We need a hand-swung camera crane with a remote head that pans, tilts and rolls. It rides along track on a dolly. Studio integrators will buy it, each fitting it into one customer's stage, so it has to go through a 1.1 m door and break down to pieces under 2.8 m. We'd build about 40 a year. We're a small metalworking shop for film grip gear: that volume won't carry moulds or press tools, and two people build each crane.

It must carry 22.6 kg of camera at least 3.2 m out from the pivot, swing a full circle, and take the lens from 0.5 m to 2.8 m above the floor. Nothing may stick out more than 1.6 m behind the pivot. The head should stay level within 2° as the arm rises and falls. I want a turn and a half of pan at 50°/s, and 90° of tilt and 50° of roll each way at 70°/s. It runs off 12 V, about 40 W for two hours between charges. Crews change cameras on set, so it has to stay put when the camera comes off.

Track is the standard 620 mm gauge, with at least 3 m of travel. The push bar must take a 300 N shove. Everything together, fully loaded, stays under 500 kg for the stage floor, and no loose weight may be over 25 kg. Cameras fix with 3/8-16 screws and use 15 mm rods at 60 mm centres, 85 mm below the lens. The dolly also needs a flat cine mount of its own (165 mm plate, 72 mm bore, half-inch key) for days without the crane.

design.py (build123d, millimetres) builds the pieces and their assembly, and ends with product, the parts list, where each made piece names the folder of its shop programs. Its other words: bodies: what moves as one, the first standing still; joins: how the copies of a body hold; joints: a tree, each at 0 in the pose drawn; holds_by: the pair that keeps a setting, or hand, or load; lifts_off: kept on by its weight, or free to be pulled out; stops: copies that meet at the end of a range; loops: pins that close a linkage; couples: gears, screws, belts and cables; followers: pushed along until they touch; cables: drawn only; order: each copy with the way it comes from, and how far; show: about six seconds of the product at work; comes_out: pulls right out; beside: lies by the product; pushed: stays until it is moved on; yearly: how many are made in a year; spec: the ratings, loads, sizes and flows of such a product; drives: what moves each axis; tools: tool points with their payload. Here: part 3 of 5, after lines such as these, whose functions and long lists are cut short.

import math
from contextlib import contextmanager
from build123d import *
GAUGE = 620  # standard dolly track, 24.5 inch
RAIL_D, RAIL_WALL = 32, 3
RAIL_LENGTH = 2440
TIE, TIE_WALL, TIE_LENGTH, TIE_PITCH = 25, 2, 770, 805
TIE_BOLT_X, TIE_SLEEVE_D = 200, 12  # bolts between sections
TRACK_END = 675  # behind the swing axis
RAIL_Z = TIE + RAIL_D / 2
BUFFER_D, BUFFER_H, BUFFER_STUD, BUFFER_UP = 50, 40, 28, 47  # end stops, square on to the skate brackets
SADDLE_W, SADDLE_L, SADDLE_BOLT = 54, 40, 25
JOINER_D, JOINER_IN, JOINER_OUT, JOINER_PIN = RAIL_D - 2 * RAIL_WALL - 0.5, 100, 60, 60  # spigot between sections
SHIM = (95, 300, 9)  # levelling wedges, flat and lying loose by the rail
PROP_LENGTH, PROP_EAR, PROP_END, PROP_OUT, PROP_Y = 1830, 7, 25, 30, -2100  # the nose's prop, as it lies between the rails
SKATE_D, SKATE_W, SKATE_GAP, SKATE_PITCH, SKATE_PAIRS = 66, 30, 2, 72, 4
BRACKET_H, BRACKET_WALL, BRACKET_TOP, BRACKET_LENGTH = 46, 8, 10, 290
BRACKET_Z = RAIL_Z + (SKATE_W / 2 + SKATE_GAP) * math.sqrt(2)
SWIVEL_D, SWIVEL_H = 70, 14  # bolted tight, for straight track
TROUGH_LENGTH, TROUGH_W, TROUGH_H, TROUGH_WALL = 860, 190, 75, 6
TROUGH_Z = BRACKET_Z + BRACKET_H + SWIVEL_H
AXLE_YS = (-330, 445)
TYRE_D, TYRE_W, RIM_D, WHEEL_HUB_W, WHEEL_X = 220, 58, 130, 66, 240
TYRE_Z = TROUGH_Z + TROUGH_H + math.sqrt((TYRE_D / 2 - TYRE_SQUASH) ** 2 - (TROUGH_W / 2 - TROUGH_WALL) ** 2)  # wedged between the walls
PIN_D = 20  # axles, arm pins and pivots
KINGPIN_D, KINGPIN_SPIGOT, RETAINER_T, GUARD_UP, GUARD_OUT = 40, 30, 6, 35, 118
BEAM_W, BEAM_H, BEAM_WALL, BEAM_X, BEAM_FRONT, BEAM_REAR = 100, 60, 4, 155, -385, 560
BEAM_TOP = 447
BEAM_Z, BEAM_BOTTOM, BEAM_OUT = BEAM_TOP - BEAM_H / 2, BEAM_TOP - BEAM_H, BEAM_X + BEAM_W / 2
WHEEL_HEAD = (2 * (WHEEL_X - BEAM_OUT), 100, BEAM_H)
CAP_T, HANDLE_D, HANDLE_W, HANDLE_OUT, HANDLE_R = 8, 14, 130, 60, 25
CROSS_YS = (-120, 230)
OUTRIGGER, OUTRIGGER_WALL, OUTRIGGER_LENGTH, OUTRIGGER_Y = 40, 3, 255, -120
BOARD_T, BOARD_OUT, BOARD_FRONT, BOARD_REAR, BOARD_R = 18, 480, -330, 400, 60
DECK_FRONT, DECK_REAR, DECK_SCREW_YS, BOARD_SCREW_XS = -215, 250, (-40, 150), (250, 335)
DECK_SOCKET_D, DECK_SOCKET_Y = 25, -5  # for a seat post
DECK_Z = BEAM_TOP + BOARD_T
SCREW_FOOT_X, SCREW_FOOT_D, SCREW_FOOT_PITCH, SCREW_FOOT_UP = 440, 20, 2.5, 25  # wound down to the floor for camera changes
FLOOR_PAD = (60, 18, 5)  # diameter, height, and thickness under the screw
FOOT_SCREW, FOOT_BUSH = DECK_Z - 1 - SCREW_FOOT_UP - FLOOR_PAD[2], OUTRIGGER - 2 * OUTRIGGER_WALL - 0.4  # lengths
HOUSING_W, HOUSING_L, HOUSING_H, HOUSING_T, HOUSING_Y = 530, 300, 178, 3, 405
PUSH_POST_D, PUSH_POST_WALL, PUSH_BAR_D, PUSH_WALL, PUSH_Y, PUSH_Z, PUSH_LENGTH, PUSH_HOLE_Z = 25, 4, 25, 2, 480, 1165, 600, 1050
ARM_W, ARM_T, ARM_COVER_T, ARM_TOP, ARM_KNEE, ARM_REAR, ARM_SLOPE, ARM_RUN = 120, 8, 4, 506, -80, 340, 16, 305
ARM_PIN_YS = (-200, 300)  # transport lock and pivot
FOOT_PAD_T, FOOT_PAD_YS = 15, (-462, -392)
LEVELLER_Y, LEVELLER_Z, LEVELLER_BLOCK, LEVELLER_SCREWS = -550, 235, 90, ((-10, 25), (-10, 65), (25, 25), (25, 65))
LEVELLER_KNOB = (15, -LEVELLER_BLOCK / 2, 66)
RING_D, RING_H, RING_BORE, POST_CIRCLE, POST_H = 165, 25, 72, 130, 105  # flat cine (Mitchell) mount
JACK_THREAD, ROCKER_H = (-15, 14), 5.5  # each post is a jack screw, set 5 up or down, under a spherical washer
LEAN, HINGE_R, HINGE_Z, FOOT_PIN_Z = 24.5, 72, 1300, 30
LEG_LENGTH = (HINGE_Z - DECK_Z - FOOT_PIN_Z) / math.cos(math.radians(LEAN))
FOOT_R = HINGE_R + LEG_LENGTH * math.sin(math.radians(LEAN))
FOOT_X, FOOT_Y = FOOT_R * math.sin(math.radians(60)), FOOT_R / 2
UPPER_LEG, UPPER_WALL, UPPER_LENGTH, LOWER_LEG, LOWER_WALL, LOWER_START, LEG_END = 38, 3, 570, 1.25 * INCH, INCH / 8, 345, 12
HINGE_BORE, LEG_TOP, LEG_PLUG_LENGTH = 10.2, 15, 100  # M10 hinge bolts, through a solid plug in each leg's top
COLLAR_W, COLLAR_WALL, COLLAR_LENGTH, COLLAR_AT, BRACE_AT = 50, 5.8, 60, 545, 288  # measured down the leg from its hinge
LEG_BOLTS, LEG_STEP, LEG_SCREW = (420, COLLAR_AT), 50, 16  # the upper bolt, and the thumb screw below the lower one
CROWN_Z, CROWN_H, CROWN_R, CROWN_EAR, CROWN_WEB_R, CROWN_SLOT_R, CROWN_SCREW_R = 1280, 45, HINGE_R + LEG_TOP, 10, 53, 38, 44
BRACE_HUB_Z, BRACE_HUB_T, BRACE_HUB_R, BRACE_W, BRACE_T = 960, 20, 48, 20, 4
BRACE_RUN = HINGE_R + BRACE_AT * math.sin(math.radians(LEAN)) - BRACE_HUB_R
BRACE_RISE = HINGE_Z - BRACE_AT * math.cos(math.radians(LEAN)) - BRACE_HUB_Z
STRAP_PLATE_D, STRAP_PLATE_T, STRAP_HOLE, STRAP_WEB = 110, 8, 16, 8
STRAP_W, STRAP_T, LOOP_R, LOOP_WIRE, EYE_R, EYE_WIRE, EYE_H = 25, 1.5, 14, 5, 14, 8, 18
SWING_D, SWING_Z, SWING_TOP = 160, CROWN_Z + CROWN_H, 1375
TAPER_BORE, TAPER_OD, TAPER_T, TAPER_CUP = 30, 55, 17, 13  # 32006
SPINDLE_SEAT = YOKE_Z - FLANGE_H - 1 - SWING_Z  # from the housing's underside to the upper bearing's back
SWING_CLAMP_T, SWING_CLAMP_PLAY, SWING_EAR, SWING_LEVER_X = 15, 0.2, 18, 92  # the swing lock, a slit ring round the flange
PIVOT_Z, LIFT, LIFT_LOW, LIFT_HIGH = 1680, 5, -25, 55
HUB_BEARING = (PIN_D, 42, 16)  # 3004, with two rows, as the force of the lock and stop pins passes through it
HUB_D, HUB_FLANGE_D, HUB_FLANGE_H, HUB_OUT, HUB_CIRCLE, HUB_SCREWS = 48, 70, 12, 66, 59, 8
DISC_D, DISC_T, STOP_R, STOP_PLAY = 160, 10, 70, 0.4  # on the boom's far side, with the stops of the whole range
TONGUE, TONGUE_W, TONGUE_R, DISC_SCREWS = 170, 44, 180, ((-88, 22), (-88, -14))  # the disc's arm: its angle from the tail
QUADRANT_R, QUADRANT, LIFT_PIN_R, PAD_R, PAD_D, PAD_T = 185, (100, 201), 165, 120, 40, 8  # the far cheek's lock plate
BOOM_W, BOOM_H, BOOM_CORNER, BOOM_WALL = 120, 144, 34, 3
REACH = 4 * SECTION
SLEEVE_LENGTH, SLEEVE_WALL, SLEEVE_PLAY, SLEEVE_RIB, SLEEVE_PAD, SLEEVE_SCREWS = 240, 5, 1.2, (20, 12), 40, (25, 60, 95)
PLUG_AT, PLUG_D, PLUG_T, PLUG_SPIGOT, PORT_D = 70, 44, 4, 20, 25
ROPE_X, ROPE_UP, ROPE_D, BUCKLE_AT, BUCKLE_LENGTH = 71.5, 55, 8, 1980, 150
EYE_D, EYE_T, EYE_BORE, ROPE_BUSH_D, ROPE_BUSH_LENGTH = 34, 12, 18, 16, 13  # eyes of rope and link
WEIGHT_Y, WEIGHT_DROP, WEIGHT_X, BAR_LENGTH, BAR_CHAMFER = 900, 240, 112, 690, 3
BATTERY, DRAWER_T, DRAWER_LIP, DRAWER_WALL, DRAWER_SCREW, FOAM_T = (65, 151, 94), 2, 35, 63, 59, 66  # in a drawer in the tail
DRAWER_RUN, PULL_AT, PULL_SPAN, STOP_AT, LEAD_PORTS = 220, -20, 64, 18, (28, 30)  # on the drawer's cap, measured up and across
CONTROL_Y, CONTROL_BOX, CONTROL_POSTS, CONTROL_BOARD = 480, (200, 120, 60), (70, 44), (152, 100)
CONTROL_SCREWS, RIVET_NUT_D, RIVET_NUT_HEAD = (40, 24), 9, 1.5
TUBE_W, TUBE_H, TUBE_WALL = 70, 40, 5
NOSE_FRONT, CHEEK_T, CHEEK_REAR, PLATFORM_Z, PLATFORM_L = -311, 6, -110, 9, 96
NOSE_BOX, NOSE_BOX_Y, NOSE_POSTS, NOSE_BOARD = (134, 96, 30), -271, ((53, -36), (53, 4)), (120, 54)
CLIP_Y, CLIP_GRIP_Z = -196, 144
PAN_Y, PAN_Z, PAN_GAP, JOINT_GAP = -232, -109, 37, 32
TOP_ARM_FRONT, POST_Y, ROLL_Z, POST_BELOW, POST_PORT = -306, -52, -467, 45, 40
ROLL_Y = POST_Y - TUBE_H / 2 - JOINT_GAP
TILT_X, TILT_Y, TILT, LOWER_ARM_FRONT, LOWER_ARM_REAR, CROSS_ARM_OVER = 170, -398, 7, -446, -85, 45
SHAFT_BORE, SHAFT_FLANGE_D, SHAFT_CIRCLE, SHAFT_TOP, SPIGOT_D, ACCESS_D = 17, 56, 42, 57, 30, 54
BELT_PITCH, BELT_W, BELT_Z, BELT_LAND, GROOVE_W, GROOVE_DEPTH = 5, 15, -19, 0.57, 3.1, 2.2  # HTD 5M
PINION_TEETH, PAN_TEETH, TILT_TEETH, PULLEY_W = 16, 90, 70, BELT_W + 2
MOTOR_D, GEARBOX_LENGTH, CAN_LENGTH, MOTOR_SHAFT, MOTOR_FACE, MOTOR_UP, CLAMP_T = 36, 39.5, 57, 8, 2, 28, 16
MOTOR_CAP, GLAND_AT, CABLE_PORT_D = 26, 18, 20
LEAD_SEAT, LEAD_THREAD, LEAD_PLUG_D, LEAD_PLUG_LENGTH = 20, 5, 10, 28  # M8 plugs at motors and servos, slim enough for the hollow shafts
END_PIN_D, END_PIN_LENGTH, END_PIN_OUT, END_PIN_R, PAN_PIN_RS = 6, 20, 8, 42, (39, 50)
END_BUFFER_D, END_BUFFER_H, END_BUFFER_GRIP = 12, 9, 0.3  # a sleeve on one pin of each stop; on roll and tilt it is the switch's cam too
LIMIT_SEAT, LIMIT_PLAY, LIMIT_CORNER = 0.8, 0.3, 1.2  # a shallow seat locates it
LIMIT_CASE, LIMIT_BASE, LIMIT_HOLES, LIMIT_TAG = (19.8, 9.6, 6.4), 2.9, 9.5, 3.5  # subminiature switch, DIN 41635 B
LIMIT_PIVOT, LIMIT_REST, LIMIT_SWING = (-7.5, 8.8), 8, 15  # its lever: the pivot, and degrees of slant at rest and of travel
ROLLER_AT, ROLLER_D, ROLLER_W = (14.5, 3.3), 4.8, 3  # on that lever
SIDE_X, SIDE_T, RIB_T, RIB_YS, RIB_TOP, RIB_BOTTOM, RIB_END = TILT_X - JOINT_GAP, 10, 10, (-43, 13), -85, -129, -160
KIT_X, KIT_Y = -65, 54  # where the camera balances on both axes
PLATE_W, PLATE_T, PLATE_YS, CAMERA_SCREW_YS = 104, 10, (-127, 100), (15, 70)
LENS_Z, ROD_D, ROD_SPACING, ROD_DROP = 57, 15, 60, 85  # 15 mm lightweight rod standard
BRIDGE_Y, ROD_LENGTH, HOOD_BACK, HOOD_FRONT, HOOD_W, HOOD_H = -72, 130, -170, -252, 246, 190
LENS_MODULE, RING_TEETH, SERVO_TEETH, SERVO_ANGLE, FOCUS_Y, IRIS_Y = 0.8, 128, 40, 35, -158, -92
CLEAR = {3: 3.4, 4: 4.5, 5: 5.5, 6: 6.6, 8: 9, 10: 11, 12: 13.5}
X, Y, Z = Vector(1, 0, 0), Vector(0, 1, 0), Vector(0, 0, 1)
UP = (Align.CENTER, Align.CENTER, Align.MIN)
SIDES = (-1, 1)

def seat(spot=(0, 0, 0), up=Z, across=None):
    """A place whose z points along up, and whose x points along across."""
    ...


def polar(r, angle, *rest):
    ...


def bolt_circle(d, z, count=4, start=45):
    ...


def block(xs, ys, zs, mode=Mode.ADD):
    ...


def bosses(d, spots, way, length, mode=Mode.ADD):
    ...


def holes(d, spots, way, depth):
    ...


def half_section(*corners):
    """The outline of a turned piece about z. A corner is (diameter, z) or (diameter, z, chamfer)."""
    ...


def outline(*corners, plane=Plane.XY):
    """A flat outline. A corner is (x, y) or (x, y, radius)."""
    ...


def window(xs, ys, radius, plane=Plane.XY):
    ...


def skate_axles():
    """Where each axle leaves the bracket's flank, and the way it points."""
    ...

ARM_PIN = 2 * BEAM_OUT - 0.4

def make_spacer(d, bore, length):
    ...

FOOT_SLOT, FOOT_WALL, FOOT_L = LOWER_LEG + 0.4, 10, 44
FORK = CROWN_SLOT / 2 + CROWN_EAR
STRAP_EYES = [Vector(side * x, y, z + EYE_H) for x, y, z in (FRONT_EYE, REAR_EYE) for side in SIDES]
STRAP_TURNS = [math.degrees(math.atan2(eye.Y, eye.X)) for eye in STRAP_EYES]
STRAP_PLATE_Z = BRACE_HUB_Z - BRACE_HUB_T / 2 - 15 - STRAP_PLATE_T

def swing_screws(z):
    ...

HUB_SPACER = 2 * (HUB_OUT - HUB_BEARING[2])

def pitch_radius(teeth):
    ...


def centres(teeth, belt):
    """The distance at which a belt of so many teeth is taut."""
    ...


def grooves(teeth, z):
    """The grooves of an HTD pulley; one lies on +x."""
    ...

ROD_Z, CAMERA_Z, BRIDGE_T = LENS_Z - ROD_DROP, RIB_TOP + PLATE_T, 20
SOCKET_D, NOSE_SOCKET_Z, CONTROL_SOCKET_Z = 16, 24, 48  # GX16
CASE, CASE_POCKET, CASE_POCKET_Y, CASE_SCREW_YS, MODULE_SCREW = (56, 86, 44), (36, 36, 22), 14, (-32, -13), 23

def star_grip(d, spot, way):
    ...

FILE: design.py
def make_port_plug():
    with BuildPart() as plug:
        skirt = [(0, -0.7), (PORT_D - 2, -0.7), (PORT_D - 2, -7), (PORT_D - 1, -7), (PORT_D + 0.6, -BOOM_WALL - 0.5), (PORT_D + 0.6, -BOOM_WALL), (PORT_D - 0.1, -BOOM_WALL), (PORT_D - 0.1, 0)]
        revolve(half_section(*skirt, (PORT_D + 5, 0), (PORT_D + 5, 2, 1), (PORT_D - 5, 2), (PORT_D - 7, 0.5), (0, 0.5)), Axis.Z)
        with Locations((0, 0, -4)), PolarLocations(PORT_D / 2, 6):
            Box(4, 3, 6.5, mode=Mode.SUBTRACT)
    return plug.part


def make_bar_plug():
    bore = PUSH_BAR_D - 2 * PUSH_WALL
    with BuildPart() as plug:
        revolve(half_section((0, -14), (bore + 0.08, -14, 1), (bore + 0.08, 0), (PUSH_BAR_D, 0), (PUSH_BAR_D, 4, 1.5), (0, 4)), Axis.Z)
    return plug.part


def make_deck_socket():
    d, depth = DECK_SOCKET_D + 0.08, BOARD_T - 2
    with BuildPart() as socket:
        revolve(half_section((20, -depth), (d, -depth, 1), (d, 0), (36, 0), (36, 1.5, 1), (20, 1.5, 1)), Axis.Z)
    return socket.part


def make_inner_ring(bore, od, width):
    return make_spacer(bore + 0.32 * (od - bore), bore, width)


def make_outer_ring(bore, od, width):
    inner, rim = bore + 0.32 * (od - bore) + 0.1, od - 0.3 * (od - bore)
    with BuildPart() as ring:
        revolve(half_section((inner, 0.3), (rim, 0.3), (rim, 0), (od, 0), (od, width), (rim, width), (rim, width - 0.3), (inner, width - 0.3)), Axis.Z)
    return ring.part


def race(z):
    """The diameter of the taper bearing's outer raceway."""
    return 44 + 2 * z * math.tan(math.radians(16))


def make_taper_cup():
    with BuildPart() as cup:
        revolve(half_section((race(0), 0), (TAPER_OD, 0, 1), (TAPER_OD, TAPER_CUP), (race(TAPER_CUP), TAPER_CUP)), Axis.Z)
    return cup.part


def make_taper_cone():
    with BuildPart() as cone:
        revolve(half_section((TAPER_BORE, 0), (36, 0), (race(1.5) - 0.06, 1.5), (race(13) - 0.06, 13), (42, 14), (42, TAPER_T), (TAPER_BORE, TAPER_T, 1)), Axis.Z)
    return cone.part


# ---------------------------------------------------------------- bought units


def make_skate_wheel():
    near, far = SKATE_GAP, SKATE_GAP + SKATE_W
    with BuildPart() as wheel:
        revolve(half_section((22.1, near + 2), (36, near + 2), (42, near), (SKATE_D, near, 3), (SKATE_D, far, 3), (42, far), (36, far - 2), (22.1, far - 2), (22.1, far - 9), (16, far - 9), (16, near + 9), (22.1, near + 9)), Axis.Z)
    return wheel.part


def make_skate_bearings():
    """Two 608 bearings with their spacer and washers."""
    near, far = SKATE_GAP + 2, SKATE_GAP + SKATE_W - 2
    with BuildPart() as core:
        revolve(half_section((8.05, 0), (13, 0), (13, near), (22, near), (22, near + 6.9), (12, near + 6.9), (12, far - 6.9), (22, far - 6.9), (22, far), (13, far), (13, far + 2), (8.05, far + 2)), Axis.Z)
    return core.part


def make_tyre():
    half = TYRE_W / 2
    with BuildPart() as tyre:
        revolve(outline((RIM_D / 2, 5 - half), (RIM_D / 2 + 14, -half, 10), (TYRE_D / 2, -half, 16), (TYRE_D / 2, half, 16), (RIM_D / 2 + 14, half, 10), (RIM_D / 2, half - 5), plane=Plane.XZ), Axis.Z)
    return tyre.part


def make_wheel_rim():
    face = [(36, 16), (42.1, 16), (42.1, 28), (52, 28), (58, 12), (RIM_D - 20, 12), (RIM_D - 12, 24), (RIM_D, 24)]
    with BuildPart() as rim:
        revolve(half_section(*face, *[(d, -z) for d, z in face[::-1]]), Axis.Z)
        holes(14, bolt_circle(84, -20, 6), Z, 40)
    return rim.part


def make_wheel_bearings():
    """Two 6004 bearings with their spacer and washers: the end screw clamps these, and the rim stays free."""
    face = [(PIN_D, WHEEL_HUB_W / 2), (28, WHEEL_HUB_W / 2), (28, 28), (42, 28), (42, 16.1), (26, 16.1)]
    with BuildPart() as core:
        revolve(half_section(*face, *[(d, -z) for d, z in face[::-1]]), Axis.Z)
    return core.part


def strap_line(k):
    """The middles of a strap's upper and lower loop."""
    web = Vector(polar((STRAP_PLATE_D - STRAP_WEB) / 2, STRAP_TURNS[k], STRAP_PLATE_Z + STRAP_PLATE_T / 2))
    way = (STRAP_EYES[k] - web).normalized()
    return web + way * (LOOP_R - LOOP_WIRE / 2 - math.hypot(STRAP_WEB, STRAP_PLATE_T) / 2 - 0.1), STRAP_EYES[k] - way * (EYE_R - EYE_WIRE / 2 + LOOP_R - LOOP_WIRE / 2 - 0.1)


LOOP_END = LOOP_R + 12


def make_strap_loop():
    with BuildPart() as loop:
        with Locations(seat((0, 0, 0), Y)):
            Torus(LOOP_R, LOOP_WIRE / 2)
        bosses(9, [(0, 0, LOOP_R)], Z, LOOP_END - LOOP_R)
    return loop.part


def make_strap(k):
    top, bottom = strap_line(k)
    end = (bottom - top).length - LOOP_END
    with BuildPart() as strap:
        block((-STRAP_W / 2, STRAP_W / 2), (-STRAP_T / 2, STRAP_T / 2), (LOOP_END, end))
    return strap.part


def make_ratchet():
    with BuildPart() as ratchet:
        extrude(outline((-5, 0, 3), (14, 0, 6), (22, 40, 12), (8, 80, 4), (-5, 80, 3), plane=Plane.YZ), 17, both=True)
        block((-STRAP_W / 2, STRAP_W / 2), (-STRAP_T / 2, STRAP_T / 2), (0, 80), Mode.SUBTRACT)
        block((-13, 13), (4, 30), (8, 66), Mode.SUBTRACT)
    return ratchet.part


ROPE_STUD, ROPE_ENGAGED = 75, 45
REAR_ROPE, FRONT_ROPE = (run - BUCKLE_LENGTH / 2 + ROPE_ENGAGED for run in (BUCKLE_AT, REACH - BUCKLE_AT))


def make_rope(length):
    with BuildPart() as rope:
        Cylinder(EYE_D / 2, EYE_T)
        block((0, 76), (-10, 10), (-EYE_T / 2, EYE_T / 2))
        bosses(2 * ROPE_D, [(x, 0, 0) for x in (75, length - ROPE_STUD - 80)], X, 80)
        bosses(ROPE_D, [(0, 0, 0)], X, length)
        bosses(12, [(length, 0, 0)], -X, ROPE_STUD)
        holes(EYE_BORE, [(0, 0, -EYE_T / 2)], Z, EYE_T)
    return rope.part


def make_turnbuckle():
    half = BUCKLE_LENGTH / 2
    with BuildPart() as buckle:
        revolve(half_section((12, -half), (16, -half), (19, 20 - half), (19, half - 20), (16, half), (12, half)), Axis.Z)
        holes(6, [(-10, 0, 0)], X, 20)
    return buckle.part


MOTOR_END = GEARBOX_LENGTH + CAN_LENGTH


def make_motor_cap():
    with BuildPart() as cap:
        revolve(half_section((0, -MOTOR_END), (MOTOR_D + 1, -MOTOR_END, 2), (MOTOR_D + 1, MOTOR_CAP - MOTOR_END, 0.5), (0, MOTOR_CAP - MOTOR_END)), Axis.Z)
        bosses(8, [(0, 0, GLAND_AT - MOTOR_END)], -Y, LEAD_SEAT + LEAD_THREAD)
    return cap.part


def make_gear_motor():
    end = MOTOR_CAP - MOTOR_END
    with BuildPart() as motor:
        revolve(half_section((8.2, 2.5), (22, 2.5), (22, 0), (MOTOR_D, 0, 0.4), (MOTOR_D, -GEARBOX_LENGTH, 0.4), (MOTOR_D - 2, -GEARBOX_LENGTH), (MOTOR_D - 2, -GEARBOX_LENGTH - 1), (MOTOR_D - 0.2, -GEARBOX_LENGTH - 1), (MOTOR_D - 0.2, end), (0, end), (0, -7), (8.2, -7)), Axis.Z)
        holes(3, bolt_circle(28, 0), -Z, 7)
    return motor.part


def make_motor_shaft():
    with BuildPart() as shaft:
        bosses(MOTOR_SHAFT, [(0, 0, -7)], Z, 32)
        block((MOTOR_SHAFT / 2 - 1, MOTOR_SHAFT), (-4, 4), (5, 25), Mode.SUBTRACT)
    return shaft.part


def make_pinion():
    d, low = 2 * (pitch_radius(PINION_TEETH) - BELT_LAND), 9.5
    high = low + PULLEY_W
    with BuildPart() as pinion:
        revolve(half_section((MOTOR_SHAFT, 0), (17, 0), (17, 8), (28, 8), (28, low), (d, low), (d, high), (28, high), (28, high + 1.5), (MOTOR_SHAFT, high + 1.5)), Axis.Z)
        extrude(grooves(PINION_TEETH, low), PULLEY_W, mode=Mode.SUBTRACT)
        holes(4, [(0, 0, 4)], X, 9)
    return pinion.part


def belt_path(teeth, belt):
    """The pitch radii, the slant of the straight runs, and their length."""
    large, small, c = pitch_radius(teeth), pitch_radius(PINION_TEETH), centres(teeth, belt)
    a = math.asin((large - small) / c)
    return large, small, c, a, c * math.cos(a)


def belt_phase(teeth, belt, groove):
    """How far along the loop the first tooth lies, if the large pulley has a groove at that angle."""
    large, small, _, a, run = belt_path(teeth, belt)
    return (2 * run + small * (math.pi - 2 * a) + large * (a - math.pi / 2 - math.radians(groove))) % BELT_PITCH


def make_belt(teeth, belt, groove):
    large, small, c, a, run = belt_path(teeth, belt)
    wrap = small * (math.pi - 2 * a)

    def spot(s, h):
        s %= belt * BELT_PITCH
        if s < run:
            return ((large + h) * math.sin(a) + s * math.cos(a), (large + h) * math.cos(a) - s * math.sin(a))
        if s < run + wrap:
            turn = math.pi / 2 - a - (s - run) / small
            return (c + (small + h) * math.cos(turn), (small + h) * math.sin(turn))
        s -= run + wrap
        if s < run:
            return (c + (small + h) * math.sin(a) - s * math.cos(a), -(small + h) * math.cos(a) - s * math.sin(a))
        turn = a - math.pi / 2 - (s - run) / large
        return ((large + h) * math.cos(turn), (large + h) * math.sin(turn))

    tooth, back, phase = [(-1.5, -0.08), (-1.25, 1.2), (-0.55, 1.9), (0.55, 1.9), (1.25, 1.2), (1.5, -0.08)], 1.2, belt_phase(teeth, belt, groove)
    with BuildPart() as loop:
        with BuildSketch():
            with BuildLine():
                upper = Line(spot(0, back), spot(run, back))
                lower = Line(spot(run + wrap, back), spot(2 * run + wrap, back))
                ThreePointArc(upper @ 1, (c + small + back, 0), lower @ 0)
                ThreePointArc(lower @ 1, (-large - back, 0), upper @ 0)
            make_face()
            Polygon(*[spot(phase + k * BELT_PITCH + u, -BELT_LAND - depth) for k in range(belt) for u, depth in tooth][::-1], align=None, mode=Mode.SUBTRACT)
        extrude(amount=BELT_W / 2, both=True)
    return loop.part


def make_end_buffer():
    return make_spacer(END_BUFFER_D, END_PIN_D - END_BUFFER_GRIP, END_BUFFER_H)


def make_limit_switch():
    """The origin lies between its holes; x runs to the roller, y to the lever."""
    length, h, t = LIMIT_CASE
    (x, y), top = LIMIT_PIVOT, h - LIMIT_BASE
    with BuildPart() as switch:
        extrude(window((-length / 2, length / 2), (-LIMIT_BASE, top), LIMIT_CORNER), t / 2, both=True)
        for side in SIDES:
            block((x - 1.2, x + 1.2), (top, y + 1.2), (side * 1.9, side * 2.3))
        for tag in (-8, 0, 8):
            block((tag - 1.1, tag + 1.1), (-LIMIT_BASE - LIMIT_TAG, -LIMIT_BASE), (-0.25, 0.25))
        holes(1.1, [(x, y, -t / 2)], Z, t)
        holes(2.4, [(side * LIMIT_HOLES / 2, 0, -t / 2) for side in SIDES], Z, t)
    return switch.part


def make_switch_lever():
    """About its pivot, in one with its roller"""
    x, y = ROLLER_AT
    with BuildPart() as lever:
        Cylinder(0.5, 4.6)
        block((0, x + 1), (-0.2, 0.2), (-1.8, 1.8))
        for side in SIDES:
            block((x - 1, x + 1), (0, y + 1), (side * ROLLER_W / 2, side * 1.8))
        bosses(ROLLER_D, [(x, y, -ROLLER_W / 2)], Z, ROLLER_W)
    return lever.part


def make_grommet():
    with BuildPart() as grommet:
        revolve(half_section((22, -12, 3), (ACCESS_D + 6, -12, 5), (ACCESS_D + 6, 0), (ACCESS_D, 0), (ACCESS_D, TUBE_WALL, 1), (22, TUBE_WALL)), Axis.Z)
    return grommet.part


def make_port_grommet(d, bore, wall):
    with BuildPart() as grommet:
        revolve(half_section((bore, 2, 0.8), (d + 5, 2, 1), (d + 5, 0), (d + 0.08, 0), (d + 0.08, -wall, 0.5), (bore, -wall)), Axis.Z)
    return grommet.part


def make_socket():
    with BuildPart() as socket:
        revolve(half_section((0, -8), (14, -8), (14, -2.5), (19, -2.5), (19, 0), (SOCKET_D, 0), (SOCKET_D, 11.5), (13, 11.5), (13, 2), (0, 2)), Axis.Z)
    return socket.part


def make_cable_plug():
    with BuildPart() as plug:
        revolve(half_section((0, 3), (12.8, 3), (12.8, 11.5), (SOCKET_D, 11.5), (SOCKET_D, 5), (18.5, 5), (18.5, 15, 1), (15, 15), (14, 30), (10, 36), (0, 36)), Axis.Z)
    return plug.part


def make_lead_plug():
    d = LEAD_PLUG_D
    with BuildPart() as plug:
        revolve(half_section((8, 0), (d, 0, 0.4), (d, 9), (d - 1, 9), (d - 1, 20), (6, LEAD_PLUG_LENGTH), (0, LEAD_PLUG_LENGTH), (0, LEAD_THREAD), (8, LEAD_THREAD)), Axis.Z)
    return plug.part


def make_socket_cap():
    with BuildPart() as cap:
        revolve(half_section((8, 0), (LEAD_PLUG_D, 0, 0.4), (LEAD_PLUG_D, 8, 0.8), (0, 8), (0, LEAD_THREAD), (8, LEAD_THREAD)), Axis.Z)
    return cap.part


STOP_DEPTH = 34


def make_stop_button():
    with BuildPart() as button:
        revolve(half_section((0, -STOP_DEPTH), (15, -STOP_DEPTH), (15, -12), (16, -12), (16, 0), (22, 0), (22, 9), (15, 9), (15, 17), (30, 17), (30, 26, 3), (0, 27)), Axis.Z)
    return button.part


def make_power_switch():
    with BuildPart() as switch:
        block((-6.5, 6.5), (-4, 4), (-14, 0))
        bosses(6, [(0, 0, 0)], Z, 8)
        bosses(2.8, [(0, 0, 6)], (0.1, 0, 1), 12)
    return switch.part


def make_potentiometer():
    with BuildPart() as pot:
        revolve(half_section((0, -9), (16.5, -9), (16.5, 0), (7, 0), (7, 6.5), (6, 6.5), (6, 15), (0, 15)), Axis.Z)
    return pot.part


def make_control_knob():
    with BuildPart() as knob:
        revolve(half_section((5.98, 0), (20, 0), (18, 14, 1), (0, 14), (0, 8), (5.98, 8)), Axis.Z)
    return knob.part


def make_battery():
    w, length, h = BATTERY
    with BuildPart() as battery:
        Box(w, length, h, align=UP)
        fillet(battery.edges(), 3)
    return battery.part


def make_foam_pad():
    """75 thick when free."""
    with BuildPart() as pad:
        Box(36, 50, FOAM_T, align=UP)
    return pad.part


def make_drawer_pull():
    half = PULL_SPAN / 2
    with BuildPart() as pull:
        with BuildLine() as path:
            FilletPolyline((0, -half, 0), (0, -half, 32), (0, half, 32), (0, half, 0), radius=12)
        with BuildSketch(Plane((0, -half, 0))):
            Circle(4)
        sweep(path=path.line)
        holes(4, [(0, side * half, 0) for side in SIDES], Z, 10)
    return pull.part


def make_hand_control(*profile):
    with BuildPart() as module:
        extrude(window((-17, 17), (-17, 17), 6), -20)
        extrude(window((-27, 27), (-21, 21), 4), 2)
        revolve(half_section((0, 2), *profile), Axis.Z)
        holes(CLEAR[3], [(side * MODULE_SCREW, 0, 0) for side in SIDES], Z, 2)
    return module.part


def make_joystick():
    return make_hand_control((32, 2), (26, 8), (10, 14), (6, 14), (6, 28), (14, 30), (14, 38, 3), (0, 38))


def make_focus_control():
    return make_hand_control((36, 2), (36, 6), (30, 6), (30, 24, 2), (0, 24))


def make_operator_monitor():
    with BuildPart() as monitor:
        extrude(window((-20, 20), (-34, 16), 8), 8)
        with Locations(Location((0, -26, 4), (-15, 0, 0))):
            Box(150, 260, 18, align=(Align.CENTER, Align.MAX, Align.CENTER))
        holes(CLEAR[12], [(0, 0, 0)], Z, 8)
    return monitor.part


def make_spring_clamp():
    """Its jaws grip across the nose arm."""
    jaw, tip = TUBE_W / 2, PLATFORM_Z + 0.5
    with BuildPart() as clamp:
        for side in SIDES:
            half = [(jaw, tip), (jaw + 4, tip), (jaw + 11, 60), (34, 100), (23, 120), (25, CLIP_GRIP_Z), (17, CLIP_GRIP_Z), (11, 114), (-2, 106), (-2, 80), (24, 74), (jaw, 52)]
            extrude(outline(*[(side * x, z) for x, z in half], plane=Plane.XZ), 9, both=True)
        bosses(12, [(0, -10, 94)], Y, 20)
    return clamp.part


def make_clamp_grip():
    with BuildPart() as grip:
        extrude(outline((14.5, 0), (27.5, 0), (34, 54, 5), (22, 56, 5), plane=Plane.XZ), 8, both=True)
        fillet(grip.edges().filter_by(lambda e: abs(e.center().Y) > 7.9 and e.center().Z > 1), 3)
    return grip.part


def make_super_clamp():
    """Grips the front rib, whose lower edge is at the origin."""
    with BuildPart() as clamp:
        extrude(outline((-34, -30, 8), (30, -38, 10), (32, 26, 10), (-8, 30, 14), (-34, 6, 10), plane=Plane.XZ.offset(-16)), 62)
        block((-40, 40), (-RIB_T / 2, RIB_T / 2), (0, 40), Mode.SUBTRACT)
        for x, y, size in ((-22, -32, 34), (16, -30, 24)):
            bosses(9, [(x, y, -28)], -Z, 22 + x / 3)
            star_grip(size, (x, y, -50 - x / 3), -Z)
    return clamp.part


# ---------------------------------------------------------------- camera kit and lens drives

CAMERA_HALF, CAMERA_FRONT, CAMERA_BACK, CAMERA_TOP, LENS_D = 52, -58, 62, 118, 92
CAMERA_SCREW, ARM_SCREW, ARM_AT = 9.525, 6.35, (-30, 90)  # 3/8-16 and 1/4-20
MOUNT_D, MOUNT_DEPTH = 54, 12  # PL mount


def battery_wedge():
    """The V-mount's dovetail."""
    return outline((-10, CAMERA_BACK), (-14, CAMERA_BACK - 5), (14, CAMERA_BACK - 5), (10, CAMERA_BACK), plane=Plane.XY.offset(75))


def make_camera():
    with BuildPart() as camera:
        block((-CAMERA_HALF, CAMERA_HALF), (CAMERA_FRONT, CAMERA_BACK), (CAMERA_Z, CAMERA_TOP))
        block((-CAMERA_HALF, CAMERA_HALF), (CAMERA_BACK, 100), (CAMERA_Z, 50))
        chamfer(camera.edges().filter_by(Axis.Y).group_by(Axis.Z)[-1], 8)
        block((CAMERA_HALF, CAMERA_HALF + 10), (-52, 50), (14, 62))  # recording module
        bosses(12, [(CAMERA_HALF + 10, -42, 24)], X, 2)
        for k in range(6):
            block((CAMERA_HALF, CAMERA_HALF + 5), (-50 + 18 * k, -40 + 18 * k), (-62, 4))  # cooling ribs
        block((-22, 22), (-120, 40), (CAMERA_TOP, CAMERA_TOP + 10))  # accessory plate
        holes(6, [(-22, -110 + 12 * k, CAMERA_TOP + 5) for k in range(6)], X, 44)
        holes(CAMERA_SCREW, [(0, y, CAMERA_Z) for y in CAMERA_SCREW_YS], Z, 10)
        holes(ARM_SCREW, [(CAMERA_HALF, *ARM_AT)], -X, 9)
        holes(MOUNT_D, [(0, CAMERA_FRONT, LENS_Z)], Y, MOUNT_DEPTH + 2)
        extrude(battery_wedge(), 30, Z, mode=Mode.SUBTRACT)
    return camera.part


def make_camera_battery():
    with BuildPart() as battery:
        block((-66, 80), (CAMERA_BACK, 110), (58, 162))
        fillet(battery.edges().filter_by(Axis.X).group_by(Axis.Y)[-1], 6)
        for k in range(5):
            block((77, 80), (80, 110), (72 + 17 * k, 78 + 17 * k), Mode.SUBTRACT)
        extrude(battery_wedge(), 30, Z)
    return battery.part


def make_camera_screw():
    with BuildPart() as screw:
        revolve(half_section((0, -PLATE_T - 7), (CAMERA_SCREW, -PLATE_T - 7, 1), (CAMERA_SCREW, 0), (20, 0), (20, 5, 1), (0, 5)), Axis.Z)
        block((-10, 10), (-0.8, 0.8), (3, 5), Mode.SUBTRACT)
    return screw.part


def make_lens():
    """z runs forward from the camera's front."""
    rings = [(d, CAMERA_FRONT - y + step) for y in (IRIS_Y, FOCUS_Y) for d, step in ((LENS_D, -5.1), (LENS_D - 6, -5.1), (LENS_D - 6, 5.1), (LENS_D, 5.1))]
    end = CAMERA_FRONT - HOOD_BACK - 1
    with BuildPart() as lens:
        revolve(half_section((0, -MOUNT_DEPTH), (MOUNT_D, -MOUNT_DEPTH, 1), (MOUNT_D, 0), (78, 0), (78, 14), (LENS_D, 20), *rings, (LENS_D, end), (80, end), (74, end - 4), (0, end - 2)), Axis.Z)
    return lens.part


def gear_outline(teeth):
    """Involute teeth of 20 degrees; one points along +x."""
    r, pressure = LENS_MODULE * teeth / 2, math.radians(20)
    base = r * math.cos(pressure)

    def half_angle(radius):
        roll = math.acos(min(base / radius, 1))
        return math.degrees((math.pi / 2 - 0.08) / teeth + math.tan(pressure) - pressure - math.tan(roll) + roll)

    flank = [r + k * LENS_MODULE for k in (-1.25, 0, 1)]
    return outline(*[polar(radius, 360 * k / teeth + side * half_angle(radius)) for k in range(teeth) for side in SIDES for radius in flank[::-side]])


def make_lens_ring():
    with BuildPart() as ring:
        extrude(gear_outline(RING_TEETH), 5, both=True)
        holes(LENS_D - 5.9, [(0, 0, -5)], Z, 10)
    return ring.part


SERVO_X, SERVO_DROP = polar(LENS_MODULE * (RING_TEETH + SERVO_TEETH) / 2, SERVO_ANGLE)
SERVO_SOCKETS, SERVO_SEAT = (-47, -13), 15  # the lens lead enters at one, and goes on to the next servo from the other


def make_servo():
    rod = (ROD_SPACING / 2 - SERVO_X, SERVO_DROP - ROD_DROP)
    with BuildPart() as servo:
        bosses(29, [(0, 0, -7)], -Z, 47)
        with BuildSketch(Plane.XY.offset(-20)):
            SlotCenterPoint((rod[0] / 2, rod[1] / 2), rod, 24)
        extrude(amount=-20)
        bosses(8, [(0, 0, z) for z in SERVO_SOCKETS], -Y, SERVO_SEAT + LEAD_THREAD)
        holes(ROD_D, [(*rod, 0)], -Z, 50)
        holes(6.1, [(0, 0, -7)], -Z, 8)
    return servo.part


def make_servo_gear():
    with BuildPart() as gear:
        extrude(gear_outline(SERVO_TEETH), 4, both=True)
        bosses(6, [(0, 0, 0)], -Z, 15)
    return gear.part


def hood_frame(w, h, radius, y):
    return window((-w / 2, w / 2), (LENS_Z - h / 2, LENS_Z + h / 2), radius, Plane.XZ.offset(-y))


FILTER_Y, FILTER_W, FILTER_H, FLAG_X = HOOD_BACK - 24, 146, 104, 64


FLAG_KNOBS = [(side * x, HOOD_FRONT + 1, LENS_Z + z) for side in SIDES for x, z in ((FLAG_X, HOOD_H / 2 + 7), (HOOD_W / 2 + 5, 0))]


def make_matte_box():
    stage, rim, top, tray = HOOD_BACK - 30, HOOD_FRONT + 16, LENS_Z + HOOD_H / 2, hood_frame(FILTER_W + 6, FILTER_H + 6, 4, FILTER_Y)
    with BuildPart() as baffle:
        loft([hood_frame(178, 132, 20, stage - 3), hood_frame(HOOD_W - 6, HOOD_H - 6, 9, rim - 1)], ruled=True)
        bosses(192, [(0, stage, LENS_Z)], -Y, 60, Mode.INTERSECT)
    with BuildPart() as box:
        extrude(hood_frame(190, 144, 8, HOOD_BACK), HOOD_BACK - stage)
        loft([hood_frame(190, 144, 8, stage), hood_frame(HOOD_W, HOOD_H, 14, rim), hood_frame(HOOD_W, HOOD_H, 14, HOOD_FRONT)], ruled=True)
        loft([hood_frame(172, 126, 20, stage - 4), hood_frame(HOOD_W - 12, HOOD_H - 12, 9, rim - 2), hood_frame(HOOD_W - 10, HOOD_H - 10, 9, HOOD_FRONT)], ruled=True, mode=Mode.SUBTRACT)
        add(baffle.part, mode=Mode.SUBTRACT)
        extrude(hood_frame(FILTER_W, FILTER_H, 4, HOOD_BACK), 40, mode=Mode.SUBTRACT)
        extrude(tray, 4, mode=Mode.SUBTRACT)
        bosses(4, [(side * 80, stage, LENS_Z + z) for side in SIDES for z in (-36, -16, 16, 36)], -Y, 4)  # the baffle's rivets
        block((-46, 46), (HOOD_BACK - 20, HOOD_BACK - 2), (ROD_Z - 13, LENS_Z - 70))  # rod clamp
        holes(ROD_D, [(side * ROD_SPACING / 2, HOOD_BACK, ROD_Z) for side in SIDES], -Y, 24)
        bosses(9, [(20 - HOOD_W / 2, HOOD_FRONT + 8, top + 7)], X, HOOD_W)  # hinge bar of the top flag
        for x in (-FLAG_X, FLAG_X):
            block((x - 9, x + 9), (HOOD_FRONT + 1, HOOD_FRONT + 14), (top - 2, top + 13))
        for side in SIDES:
            block((side * (HOOD_W / 2 - 1), side * (HOOD_W / 2 + 10)), (HOOD_FRONT + 1, HOOD_FRONT + 12), (LENS_Z - 64, LENS_Z + 66))  # side flag holders
            block((side * (HOOD_W / 2 - 11), side * (HOOD_W / 2 - 4)), (HOOD_FRONT + 1, HOOD_FRONT + 12), (LENS_Z - 10, LENS_Z + 10))  # catches for a matte
        holes(4, FLAG_KNOBS, Y, 10)
    return box.part


def make_filter():
    with BuildPart() as glass:
        extrude(hood_frame(FILTER_W + 6, FILTER_H + 6, 4, FILTER_Y), 4)
    return glass.part


MONITOR_AT, MONITOR_SOCKET = Location((88, -46, 137), (6, 0, 0)), (15, -43)
ARM_TIP = (MONITOR_AT * Pos(0, *MONITOR_SOCKET)).position


def make_camera_monitor():
    screen = make_monitor_screen()
    with BuildPart() as monitor:
        extrude(window((-69, 69), (-54, 54), 8, Plane.YZ), 20)
        extrude(window((-57, 51), (-36, 40), 1, Plane.YZ.offset(20)), -1, mode=Mode.SUBTRACT)
        add(screen, mode=Mode.SUBTRACT)
        holes(ARM_SCREW, [(0, *MONITOR_SOCKET)], X, 9)
        bosses(8, [(10, -69, z) for z in (-30, -10, 10, 30)], -Y, 1)  # buttons
        bosses(10, [(10, y, 54) for y in (-36, 0, 36)], Z, 1.5)
    return monitor.part


def make_monitor_screen():
    with BuildPart() as screen:
        extrude(window((-59, 53), (-38, 42), 1, Plane.YZ.offset(18)), 1)
    return screen.part


def make_monitor_arm():
    x = MONITOR_AT.position.X
    with BuildPart() as arm:
        bosses(18, [(CAMERA_HALF, *ARM_AT)], X, x - CAMERA_HALF)
        bosses(ARM_SCREW, [(CAMERA_HALF, *ARM_AT)], -X, 7)
        bosses(ARM_SCREW, [ARM_TIP], X, 7)
        bosses(14, [(66, *ARM_AT)], (0, -90, 54), 100)
        bosses(22, [(66, -108, 144)], -Y, 24)
        star_grip(40, (66, -132, 144), -Y)
    return arm.part


# ---------------------------------------------------------------- where each copy stands, and the order of assembly

PLACES, BODIES, JOINS, OPEN_STEPS = {}, {}, [], [[]]
SIDEWAYS = seat((0, 0, 0), X, Y)  # x to the tail, y up, z to the right
PIVOT = Pos(0, 0, PIVOT_Z) * SIDEWAYS
BOOM = PIVOT * Rot(0, 0, -LIFT)
NOSE = Pos((BOOM * Pos(-REACH, 0, 0)).position)
HANGER = Pos((BOOM * Pos(WEIGHT_Y, 0, 0)).position) * SIDEWAYS
CRADLE = NOSE * Pos(0, TILT_Y, ROLL_Z) * Rot(TILT, 0, 0)
KIT = CRADLE * Pos(KIT_X, KIT_Y, 0)
PAN_JOINT = NOSE * seat((0, PAN_Y, PAN_Z), Z, Y)
ROLL_JOINT = NOSE * seat((0, ROLL_Y, ROLL_Z), -Y, X)
TILT_JOINT = NOSE * seat((TILT_X, TILT_Y, ROLL_Z), X, Y)
CONTROL = BOOM * seat((CONTROL_Y, 0, -BOOM_W / 2 - RIVET_NUT_HEAD), -Z, X)
JUNCTION = NOSE * Pos(0, NOSE_BOX_Y, PLATFORM_Z + CHEEK_T)


def point(frame, *spot):
    return (frame * Pos(*spot)).position


def heading(frame, way=Z):
    return point(frame, *way) - frame.position

def listed(vector):
    return [round(v, 4) for v in vector]


def copy(name, body, place):
    PLACES.setdefault(name, []).append(place)
    BODIES.setdefault(body, []).append(f"{name}-{len(PLACES[name])}")
    return BODIES[body][-1]


def step(names, way=None, travel=0, **words):
    OPEN_STEPS[-1].append({"put": list(names), **({"from": listed(way), "travel": travel} if way else {}), **words})


def put(name, body, place, way=Z, travel=0):
    """One copy, which comes from that way of its own frame."""
    new = copy(name, body, place)
    step([new], travel and heading(place, way), travel)
    return new


def fit(name, body, frame, spots, way, travel):
    """Screws, nuts and washers: each faces that way of the frame, and comes from there."""
    new = [copy(name, body, frame * seat(spot, way)) for spot in spots]
    step(new, heading(frame, way), travel)
    return new


def screws(name, body, frame, spots, way):
    """Those without a lock nut are set with thread locker, and so are the shaft nuts and the floor pads."""
    return fit(name, body, frame, spots, way, int(name.rpartition("x")[2]) + 2)


def bolt(name, body, frame, spot, way, grip):
    """A screw through the grip, with its lock nut."""
    screws(name, body, frame, [spot], way)
    fit("Lock nut " + name.split()[-1].partition("x")[0], body, frame, [Vector(spot) - way * grip], -way, 16)


def end_screw(body, frame, spot, way):
    fit("Large washer M8", body, frame, [spot], way, 10)
    screws("Cap screw M8x16", body, frame, [Vector(spot) + way * 2], way)


def join(kind, first, *others):
    JOINS.extend([first, other, kind] for other in others)


@contextmanager
def aside(name, way, travel):
    """What is built on the bench, and then brought in as one."""
    OPEN_STEPS.append([])
    yield
    steps = OPEN_STEPS.pop()
    OPEN_STEPS[-1].append({"group": name, "steps": steps})
    step(["@" + name], way, travel)


def bearing(kind, place, outer_body, inner_body, housing, way=Z, travel=20):
    outer, inner = copy(f"{kind} outer ring", outer_body, place), copy(f"{kind} inner ring", inner_body, place)
    step([outer, inner], heading(place, way), travel)
    join("press", housing, outer)
    return inner


WORLD = Location()


def lay_section(middle):
    rails = [put("Rail", "track", Pos(-GAUGE / 2, middle, RAIL_Z))]
    ties = [put("Tie", "track", Pos(0, middle + (k - 1.5) * TIE_PITCH, TIE / 2), -Z, 40) for k in range(4)]
    rails.append(put("Rail", "track", Pos(GAUGE / 2, middle, RAIL_Z), Z, 40))
    for rail, side in zip(rails, SIDES):
        join("weld", rail, *ties)
        joiner = seat((side * GAUGE / 2, middle - RAIL_LENGTH / 2, RAIL_Z), -Y, X)
        spigot = put("Rail joiner", "track", joiner, Z, JOINER_IN + 5)
        join("press", put("Spring pin", "track", joiner * seat((0, 0, -JOINER_PIN), X * side), Z, 40), rail, spigot)


def lay_track():
    joint = TRACK_END - RAIL_LENGTH
    lay_section(joint + RAIL_LENGTH / 2)
    with aside("front track", -Y, JOINER_OUT + 10):
        lay_section(joint - RAIL_LENGTH / 2)
    for side in SIDES:
        across = seat((side * TIE_BOLT_X, joint, TIE / 2), -Y)
        put("Tie sleeve", "track", across * Pos(0, 0, 0.2 - TIE), Z, 2 * TIE + 5)
        for end in SIDES:
            fit("Large washer M8", "track", across, [(0, 0, end * TIE)], Z * end, 10)
        bolt("Cap screw M8x65", "track", across, (0, 0, TIE + 2), Z, 2 * TIE + 4)
        put("Rail plug", "track", seat((side * GAUGE / 2, TRACK_END, RAIL_Z), Y, -X), Z, JOINER_PIN + 5)
    for y, inward in ((TRACK_END, -1), (joint - RAIL_LENGTH, 1)):
        for side in SIDES:
            saddle = seat((side * GAUGE / 2, y, RAIL_Z), Y * inward, X * -inward)
            put("Buffer saddle", "track", saddle, Y, RAIL_D + 5)
            bolt("Cap screw M10x70", "track", saddle, (SADDLE_W / 2, 0, SADDLE_BOLT), X, SADDLE_W)
            fit("Buffer", "track", saddle, [(0, BUFFER_UP, SADDLE_L)], Z, BUFFER_STUD + 2)
    for k in (1, 2):
        put("Shim", "track", Pos(GAUGE / 2 - 5, TRACK_END - k * TIE_PITCH + (2 - k) * -(SHIM[1] + TIE), 0), X, 120)


def fit_foot(body, frame, way):
    """z = 0 is the pad's underside. The screw comes from that way, and then takes its pad."""
    put("Foot screw", body, frame * Pos(0, 0, FLOOR_PAD[2]), way, FOOT_SCREW + 5)
    put("Floor pad", body, frame, -Z, 15)


def lay_prop():
    """It lies on the ties until plates are handled."""
    prop = seat((0, PROP_Y, TIE), Z, -Y)
    with aside("nose prop", Z, 60):
        tube = put("Nose prop", "track", prop)
        join("weld", tube, put("Prop end", "track", prop * seat((-PROP_END, 0, TUBE_H / 2), X, Y), -Z, 20))
        fit_foot("track", prop * seat((-PROP_END - PROP_OUT, 0, TUBE_H / 2), X, Y), -Z)


SCREW_FEET = []  # the body and place of each of the dolly's feet
SKATES = []  # each wheel's body, copy and place


def build_skate(y):
    with aside(f"skate at {y}", Z, 150):
        trough = put("Trough", "dolly", Pos(0, y, TROUGH_Z))
        for side in SIDES:
            bracket = Pos(side * GAUGE / 2, y, BRACKET_Z)
            put("Swivel pad", "dolly", bracket * Pos(0, 0, BRACKET_H), -Z, 20)
            put("Skate bracket", "dolly", bracket, -Z, 20)
            screws("Cap screw M10x30", "dolly", bracket, [(0, 0, BRACKET_H + SWIVEL_H + TROUGH_WALL)], Z)
            for spot, way in skate_axles():
                place, body = bracket * seat(spot, way, Y), f"skate wheel {len(SKATES) + 1}"
                SKATES.append((body, copy("Skate wheel", body, place), place))
                step([SKATES[-1][1], copy("Skate bearings", "dolly", place)], way, 40)
                screws("Cap screw M8x40", "dolly", place, [(0, 0, SKATE_GAP + SKATE_W)], Z)
    return trough


def weld_chassis():
    crosses, beams = [put("Cross beam", "dolly", Pos(0, CROSS_YS[0], BEAM_BOTTOM - BEAM_H / 2))], []
    for side in SIDES:
        beams.append(put("Side beam", "dolly", Pos(side * BEAM_X, 0, BEAM_Z), Z, 80))
    crosses.append(put("Cross beam", "dolly", Pos(0, CROSS_YS[1], BEAM_BOTTOM - BEAM_H / 2), -Z, 80))
    crosses.append(put("Post beam", "dolly", Pos(0, PUSH_Y, BEAM_TOP - OUTRIGGER / 2), Z, 50))
    feet = [crosses[-1]]
    for side, beam in zip(SIDES, beams):
        join("weld", beam, *crosses)
        heads = [put("Wheel head", "dolly", Pos(side * WHEEL_X, y, BEAM_BOTTOM), X * side, 20) for y in AXLE_YS]
        outriggers = [put("Outrigger", "dolly", seat((side * BEAM_OUT, y, BEAM_TOP - OUTRIGGER / 2), Z, X * side), X, 20) for y in (OUTRIGGER_Y, FOOT_Y)]
        join("weld", beam, *heads, *outriggers)
        for outrigger, y in zip(outriggers, (OUTRIGGER_Y, FOOT_Y)):
            join("weld", outrigger, put("Foot bush", "dolly", Pos(side * SCREW_FOOT_X, y, BEAM_TOP - OUTRIGGER_WALL - FOOT_BUSH), X * side, 40))
        feet.insert(side + 1, heads[1])
        middle = side * (BEAM_X + WHEEL_HEAD[0] / 2)
        cap = put("Beam cap", "dolly", seat((middle, BEAM_FRONT, BEAM_Z), -Y, X), Z, 20)
        join("weld", cap, beam, put("Lift handle", "dolly", seat((middle, BEAM_FRONT - CAP_T, BEAM_Z), -Z, X), Y, 20))
    posts = [put("Push post", "dolly", seat((k * WHEEL_X, PUSH_Y, BEAM_TOP), X, Z), X, 20) for k in (-1, 0, 1)]
    for post, foot in zip(posts, feet):
        join("weld", post, foot)
    return beams, posts


def fit_arm():
    plates = [put("Arm plate", "dolly", Pos(x, 0, 0) * SIDEWAYS, Y, 300) for x in (-ARM_W / 2, ARM_W / 2 - ARM_T)]
    join("weld", put("Arm cover", "dolly", seat((0, ARM_KNEE, ARM_TOP + ARM_COVER_T), -Z, -Y), -Z, 100), *plates)
    join("weld", put("Foot pad", "dolly", Pos(0, 0, DECK_Z - FOOT_PAD_T), Z, 30), *plates)
    for y in ARM_PIN_YS:
        for side in SIDES:
            put("Arm spacer", "dolly", seat((side * (ARM_W / 2 + 0.2), y, BEAM_Z), X * side, Z), X, 120)
        put("Arm pin", "dolly", seat((0, y, BEAM_Z), X), Z, ARM_PIN + 5)
        for side in SIDES:
            end_screw("dolly", WORLD, (side * BEAM_OUT, y, BEAM_Z), X * side)


def fit_leveller():
    frame, top = Pos(0, LEVELLER_Y, LEVELLER_Z), LEVELLER_BLOCK + RING_H
    put("Levelling block", "dolly", frame, -Y, 100)
    for side in SIDES:
        screws("Cap screw M8x20", "dolly", frame, [(side * ARM_W / 2, y, z) for y, z in LEVELLER_SCREWS], X * side)
    fit("Cross knob", "dolly", frame, [LEVELLER_KNOB], -Y, 17)
    put("Lower ring", "dolly", frame * Pos(0, 0, LEVELLER_BLOCK), Z, 150)
    screws("Cap screw M8x40", "dolly", frame, [(0, side * 28, top) for side in SIDES], Z)
    fit("Thin nut M10", "dolly", frame, bolt_circle(POST_CIRCLE, top), Z, 10)
    fit("Levelling post", "dolly", frame, bolt_circle(POST_CIRCLE, top), Z, 25)
    fit("Spherical washer", "dolly", frame, bolt_circle(POST_CIRCLE, top + POST_H - ROCKER_H), Z, 10)
    put("Top ring", "dolly", frame * Pos(0, 0, top + POST_H), Z, 30)
    screws("Countersunk screw M8x45", "dolly", frame, bolt_circle(POST_CIRCLE, top + POST_H + RING_H), Z)


def build_dolly(troughs):
    legs = [(Pos(side * WHEEL_X, y, TYRE_Z), trough, Y * (1 if y > 0 else -1)) for y, trough in zip(AXLE_YS, troughs) for side in SIDES]
    with aside("dolly", Z, 150):
        beams, posts = weld_chassis()
        fit_arm()
        for leg, _, _ in legs:
            put("Wheel leg", "dolly", leg, -Z, 70)
            fit("Retaining disc", "dolly", leg, [(0, 0, BEAM_TOP - TYRE_Z)], Z, 10)
            screws("Cap screw M12x25", "dolly", leg, [(0, 0, BEAM_TOP - TYRE_Z + RETAINER_T)], Z)
        housing = put("Rear housing", "dolly", seat((0, HOUSING_Y, BEAM_TOP + HOUSING_H), -Z, -X), -Z, PUSH_Z - BEAM_TOP + 5)
        join("weld", housing, *beams, *posts)
        bar = put("Push bar", "dolly", Pos(0, PUSH_Y, PUSH_Z), Z, 30)
        join("weld", bar, *posts)
        join("press", bar, *[put("Bar plug", "dolly", seat((side * PUSH_LENGTH / 2, PUSH_Y, PUSH_Z), X * side), Z, 20) for side in SIDES])
        for leg, trough, out in legs:
            put("Guard stud", "dolly", leg * seat(out * KINGPIN_D / 2 + Z * GUARD_UP, out), Z, 25)
            put("Wheel axle", "dolly", leg * seat((0, 0, 0), X), Z * (1 if leg.position.X > 0 else -1), 120)
            for side in SIDES:
                wheel = leg * seat((side * (KINGPIN_D + WHEEL_HUB_W) / 2, 0, 0), X * side)
                tyre = copy("Tyre", "dolly", wheel)
                step([tyre, copy("Wheel rim", "dolly", wheel), copy("Wheel bearings", "dolly", wheel)], X * side, WHEEL_HUB_W + 5)
                end_screw("dolly", wheel, (0, 0, WHEEL_HUB_W / 2), Z)
                join("rests", tyre, trough)
        fit_leveller()
        for side in SIDES:
            deck = put("Deck board", "dolly", Pos(side * BEAM_X, 0, BEAM_TOP), Z, 30)
            join("press", deck, put("Deck socket", "dolly", Pos(side * BEAM_X, DECK_SOCKET_Y, DECK_Z), Z, BOARD_T))
            put("Side board", "dolly", seat((0, 0, BEAM_TOP if side > 0 else DECK_Z), Z * side, X * side), Z * side, 30)
            spots = [(BEAM_X, y, BEAM_WALL) for y in DECK_SCREW_YS] + [(x, y, OUTRIGGER_WALL) for x in BOARD_SCREW_XS for y in (OUTRIGGER_Y, FOOT_Y)]
            screws("Button screw M6x30", "dolly", WORLD, [(side * x, y, DECK_Z) for x, y, _ in spots], Z)
            fit("Lock nut M6", "dolly", WORLD, [(side * x, y, BEAM_TOP - wall) for x, y, wall in spots], -Z, BEAM_H)
        for side in SIDES:
            for y in (OUTRIGGER_Y, FOOT_Y):
                SCREW_FEET.append((f"screw foot {len(SCREW_FEET) + 1}", Pos(side * SCREW_FOOT_X, y, SCREW_FOOT_UP)))
                fit_foot(*SCREW_FEET[-1], Z)
        eyes = [put("Eye bolt", "dolly", Pos(eye - Z * EYE_H) * Rot(0, 0, turn), Z, 35) for eye, turn in zip(STRAP_EYES, STRAP_TURNS)]
        fit("Lock nut M8", "dolly", WORLD, [(eye.X, eye.Y, BEAM_TOP - BEAM_WALL) for eye in STRAP_EYES[:2]], -Z, BEAM_H)
        under = [(eye.X, eye.Y) for eye in STRAP_EYES[2:]]
        fit("Large washer M8", "dolly", WORLD, [(x, y, BEAM_TOP) for x, y in under], -Z, 16)
        fit("Lock nut M8", "dolly", WORLD, [(x, y, BEAM_TOP - 2) for x, y in under], -Z, 16)
    return eyes


def fit_spindle(swing, housing):
    """The taper bearings come apart, so no pressing force passes their rollers: the cups go into the bare housing,
    the upper cone onto the bare spindle, and the lower cone last, with the spindle's flange on the anvil."""
    upper, lower = swing * Pos(0, 0, SPINDLE_SEAT - TAPER_T), swing * seat((0, 0, TAPER_T + 1), -Z)
    join("press", housing, *[put("Taper bearing outer ring", "dolly", place, Z, 40) for place in (upper, lower)])
    with aside("spindle", Z, 90):
        spindle = put("Spindle", "yoke", swing)
        join("press", spindle, put("Taper bearing inner ring", "yoke", upper, -Z, 70))
    join("press", spindle, put("Taper bearing inner ring", "yoke", lower, Z, 40))
    fit("Shaft nut M30", "yoke", swing, [(0, 0, 1)], -Z, 15)


def build_tripod(eyes):
    """The bolts in crown, feet and braces are hinge pins. Two tightened bolts clamp each lower leg one way, a thumb screw the other."""
    swing, turns = Pos(0, 0, SWING_Z), [Rot(0, 0, 120 * k) for k in range(3)]
    with aside("tripod", Z, 200):
        fit_spindle(swing, put("Swing housing", "dolly", swing))
        clamp = Pos(0, 0, SWING_TOP)
        put("Swing clamp", "dolly", clamp, Z, 25)
        screws("Countersunk screw M8x30", "dolly", clamp, swing_screws(SWING_CLAMP_T), Z)
        ear = clamp * seat((SWING_LEVER_X, SWING_EAR, SWING_CLAMP_T / 2), Y, -Z)
        put("Washer M8", "dolly", ear, Z, 10)
        put("Swing lever", "dolly", ear * Pos(0, 0, 1.6), Z, 42)
        put("Crown", "dolly", Pos(0, 0, CROWN_Z), -Z, 20)
        screws("Cap screw M8x60", "dolly", WORLD, bolt_circle(2 * CROWN_SCREW_R, CROWN_Z, 3, 90), -Z)
        legs = [turn * seat((0, -HINGE_R, HINGE_Z), (0, *polar(1, -90 - LEAN)), X) for turn in turns]
        for k, (turn, leg) in enumerate(zip(turns, legs), 1):
            with aside(f"upper leg {k}", heading(leg), 60):
                put("Upper leg", "dolly", leg)
                put("Leg plug", "dolly", leg * Pos(0, 0, -LEG_TOP), -Z, LEG_PLUG_LENGTH + 5)
            bolt("Cap screw M10x80", "dolly", leg, (FORK, 0, 0), X, 2 * FORK)
            put("Leg collar", "dolly", leg * Pos(0, 0, COLLAR_AT), Z, 60)
            put("Lower leg", "dolly", leg, Z, UPPER_LENGTH - LOWER_START + 10)
            for name, at, grip in zip(("Cap screw M8x50", "Cap screw M8x65"), LEG_BOLTS, (UPPER_LEG, COLLAR_W)):
                bolt(name, "dolly", leg, (grip / 2, 0, at), X, grip)
            screws("Thumb screw M6x12", "dolly", leg, [(0, -LOWER_LEG / 2 - 12, COLLAR_AT + LEG_SCREW)], -Y)
            put("Foot", "dolly", turn * Pos(0, -FOOT_R, DECK_Z), -Z, 40)
            bolt("Cap screw M8x65", "dolly", leg, (FOOT_SLOT / 2 + FOOT_WALL, 0, LEG_LENGTH), X, FOOT_SLOT + 2 * FOOT_WALL)
            for side, x in ((-1, -UPPER_LEG / 2 - BRACE_T), (1, UPPER_LEG / 2)):
                put("Brace", "dolly", turn * seat((x, -BRACE_HUB_R, BRACE_HUB_Z), X, Vector(0, -BRACE_RUN, BRACE_RISE).normalized()), Z * side, 10)
            bolt("Cap screw M6x55", "dolly", leg, (UPPER_LEG / 2 + BRACE_T, 0, BRACE_AT), X, UPPER_LEG + 2 * BRACE_T)
        put("Brace hub", "dolly", Pos(0, 0, BRACE_HUB_Z - BRACE_HUB_T / 2), -Z, 40)
        for turn in turns:
            bolt("Cap screw M6x55", "dolly", turn, (UPPER_LEG / 2 + BRACE_T, -BRACE_HUB_R, BRACE_HUB_Z), X, UPPER_LEG + 2 * BRACE_T)
        put("Strap spacer", "dolly", Pos(0, 0, STRAP_PLATE_Z + STRAP_PLATE_T), -Z, 20)
        put("Strap plate", "dolly", Pos(0, 0, STRAP_PLATE_Z), -Z, 20)
        screws("Cap screw M12x40", "dolly", WORLD, [(0, 0, STRAP_PLATE_Z)], -Z)
    screws("Cap screw M10x25", "dolly", WORLD, [(0, -FOOT_R, DECK_Z - FOOT_PAD_T)], -Z)
    for name, under in (("Washer M10", 0), ("Cap screw M10x35", 2)):
        fit(name, "dolly", WORLD, [(side * FOOT_X, FOOT_Y, BEAM_TOP - OUTRIGGER_WALL - under) for side in SIDES], -Z, 2 * OUTRIGGER)
    for k, eye in enumerate(eyes):
        top, bottom = strap_line(k)
        way = (bottom - top).normalized()
        level = way.cross(Z).normalized()
        band = seat(top, way, (X - way * way.X).normalized())
        loops = [copy("Strap loop", "dolly", place) for place in (seat(top, way, level.cross(way)), seat(bottom, -way, level))]
        strap = copy("Front strap" if k < 2 else "Rear strap", "dolly", band)
        put("Strap ratchet", "dolly", band * Pos(0, 0, (bottom - top).length - 200), Z, 30)
        step([strap, *loops], in_place="threaded")
        join("tie", loops[1], eye)


def fit_hubs(frame, inner_body, way, travel, count, disc=False):
    """The hubs go in through the tube's open end, and outward into its walls."""
    for side in SIDES:
        place = frame * seat((0, 0, side * (BOOM_W / 2 - BOOM_WALL)), Z * side)
        braked = disc and side < 0
        if braked:
            put("Backing bar", "boom", place * Rot(0, 180, 180), X, travel + PAD_R)
        hub = copy("Boom hub", "boom", place)
        step([hub], path=[listed(heading(place, Z * -12)), listed(heading(frame, way * travel))])
        if braked:
            put("Brake disc", "boom", frame * Pos(0, 0, -BOOM_W / 2 - DISC_T), -Z, 12)
            screws("Button screw M8x25", "boom", frame, [(x, y, -BOOM_W / 2 - DISC_T) for x, y in DISC_SCREWS], -Z)
        elif disc:
            put("Hub spacer", inner_body, frame * Pos(0, 0, -HUB_SPACER / 2), Z, 2 * HUB_OUT)
        screws("Button screw M5x20" if braked else "Button screw M5x12", "boom", place, bolt_circle(HUB_CIRCLE, BOOM_WALL + DISC_T * braked, count), Z)
        bearing("Boom bearing", frame * seat((0, 0, side * (HUB_OUT - HUB_BEARING[2])), Z * side), "boom", inner_body, hub)


def fit_sleeve(x):
    put("Joint sleeve", "boom", BOOM * Pos(x, 0, 0), X, SLEEVE_LENGTH / 2 + 5)
    screws("Button screw M8x20", "boom", BOOM, [(x - back, BOOM_H / 2, 0) for back in SLEEVE_SCREWS], Y)


def plug_joint(x):
    screws("Button screw M8x20", "boom", BOOM, [(x + back, BOOM_H / 2, 0) for back in SLEEVE_SCREWS], Y)
    for side in SIDES:
        fit("Joint plug", "boom", BOOM, [(x + PLUG_AT, 0, side * BOOM_W / 2)], Z * side, 10)
        screws("Button screw M8x20", "boom", BOOM, [(x + PLUG_AT, 0, side * (BOOM_W / 2 + PLUG_T))], Z * side)
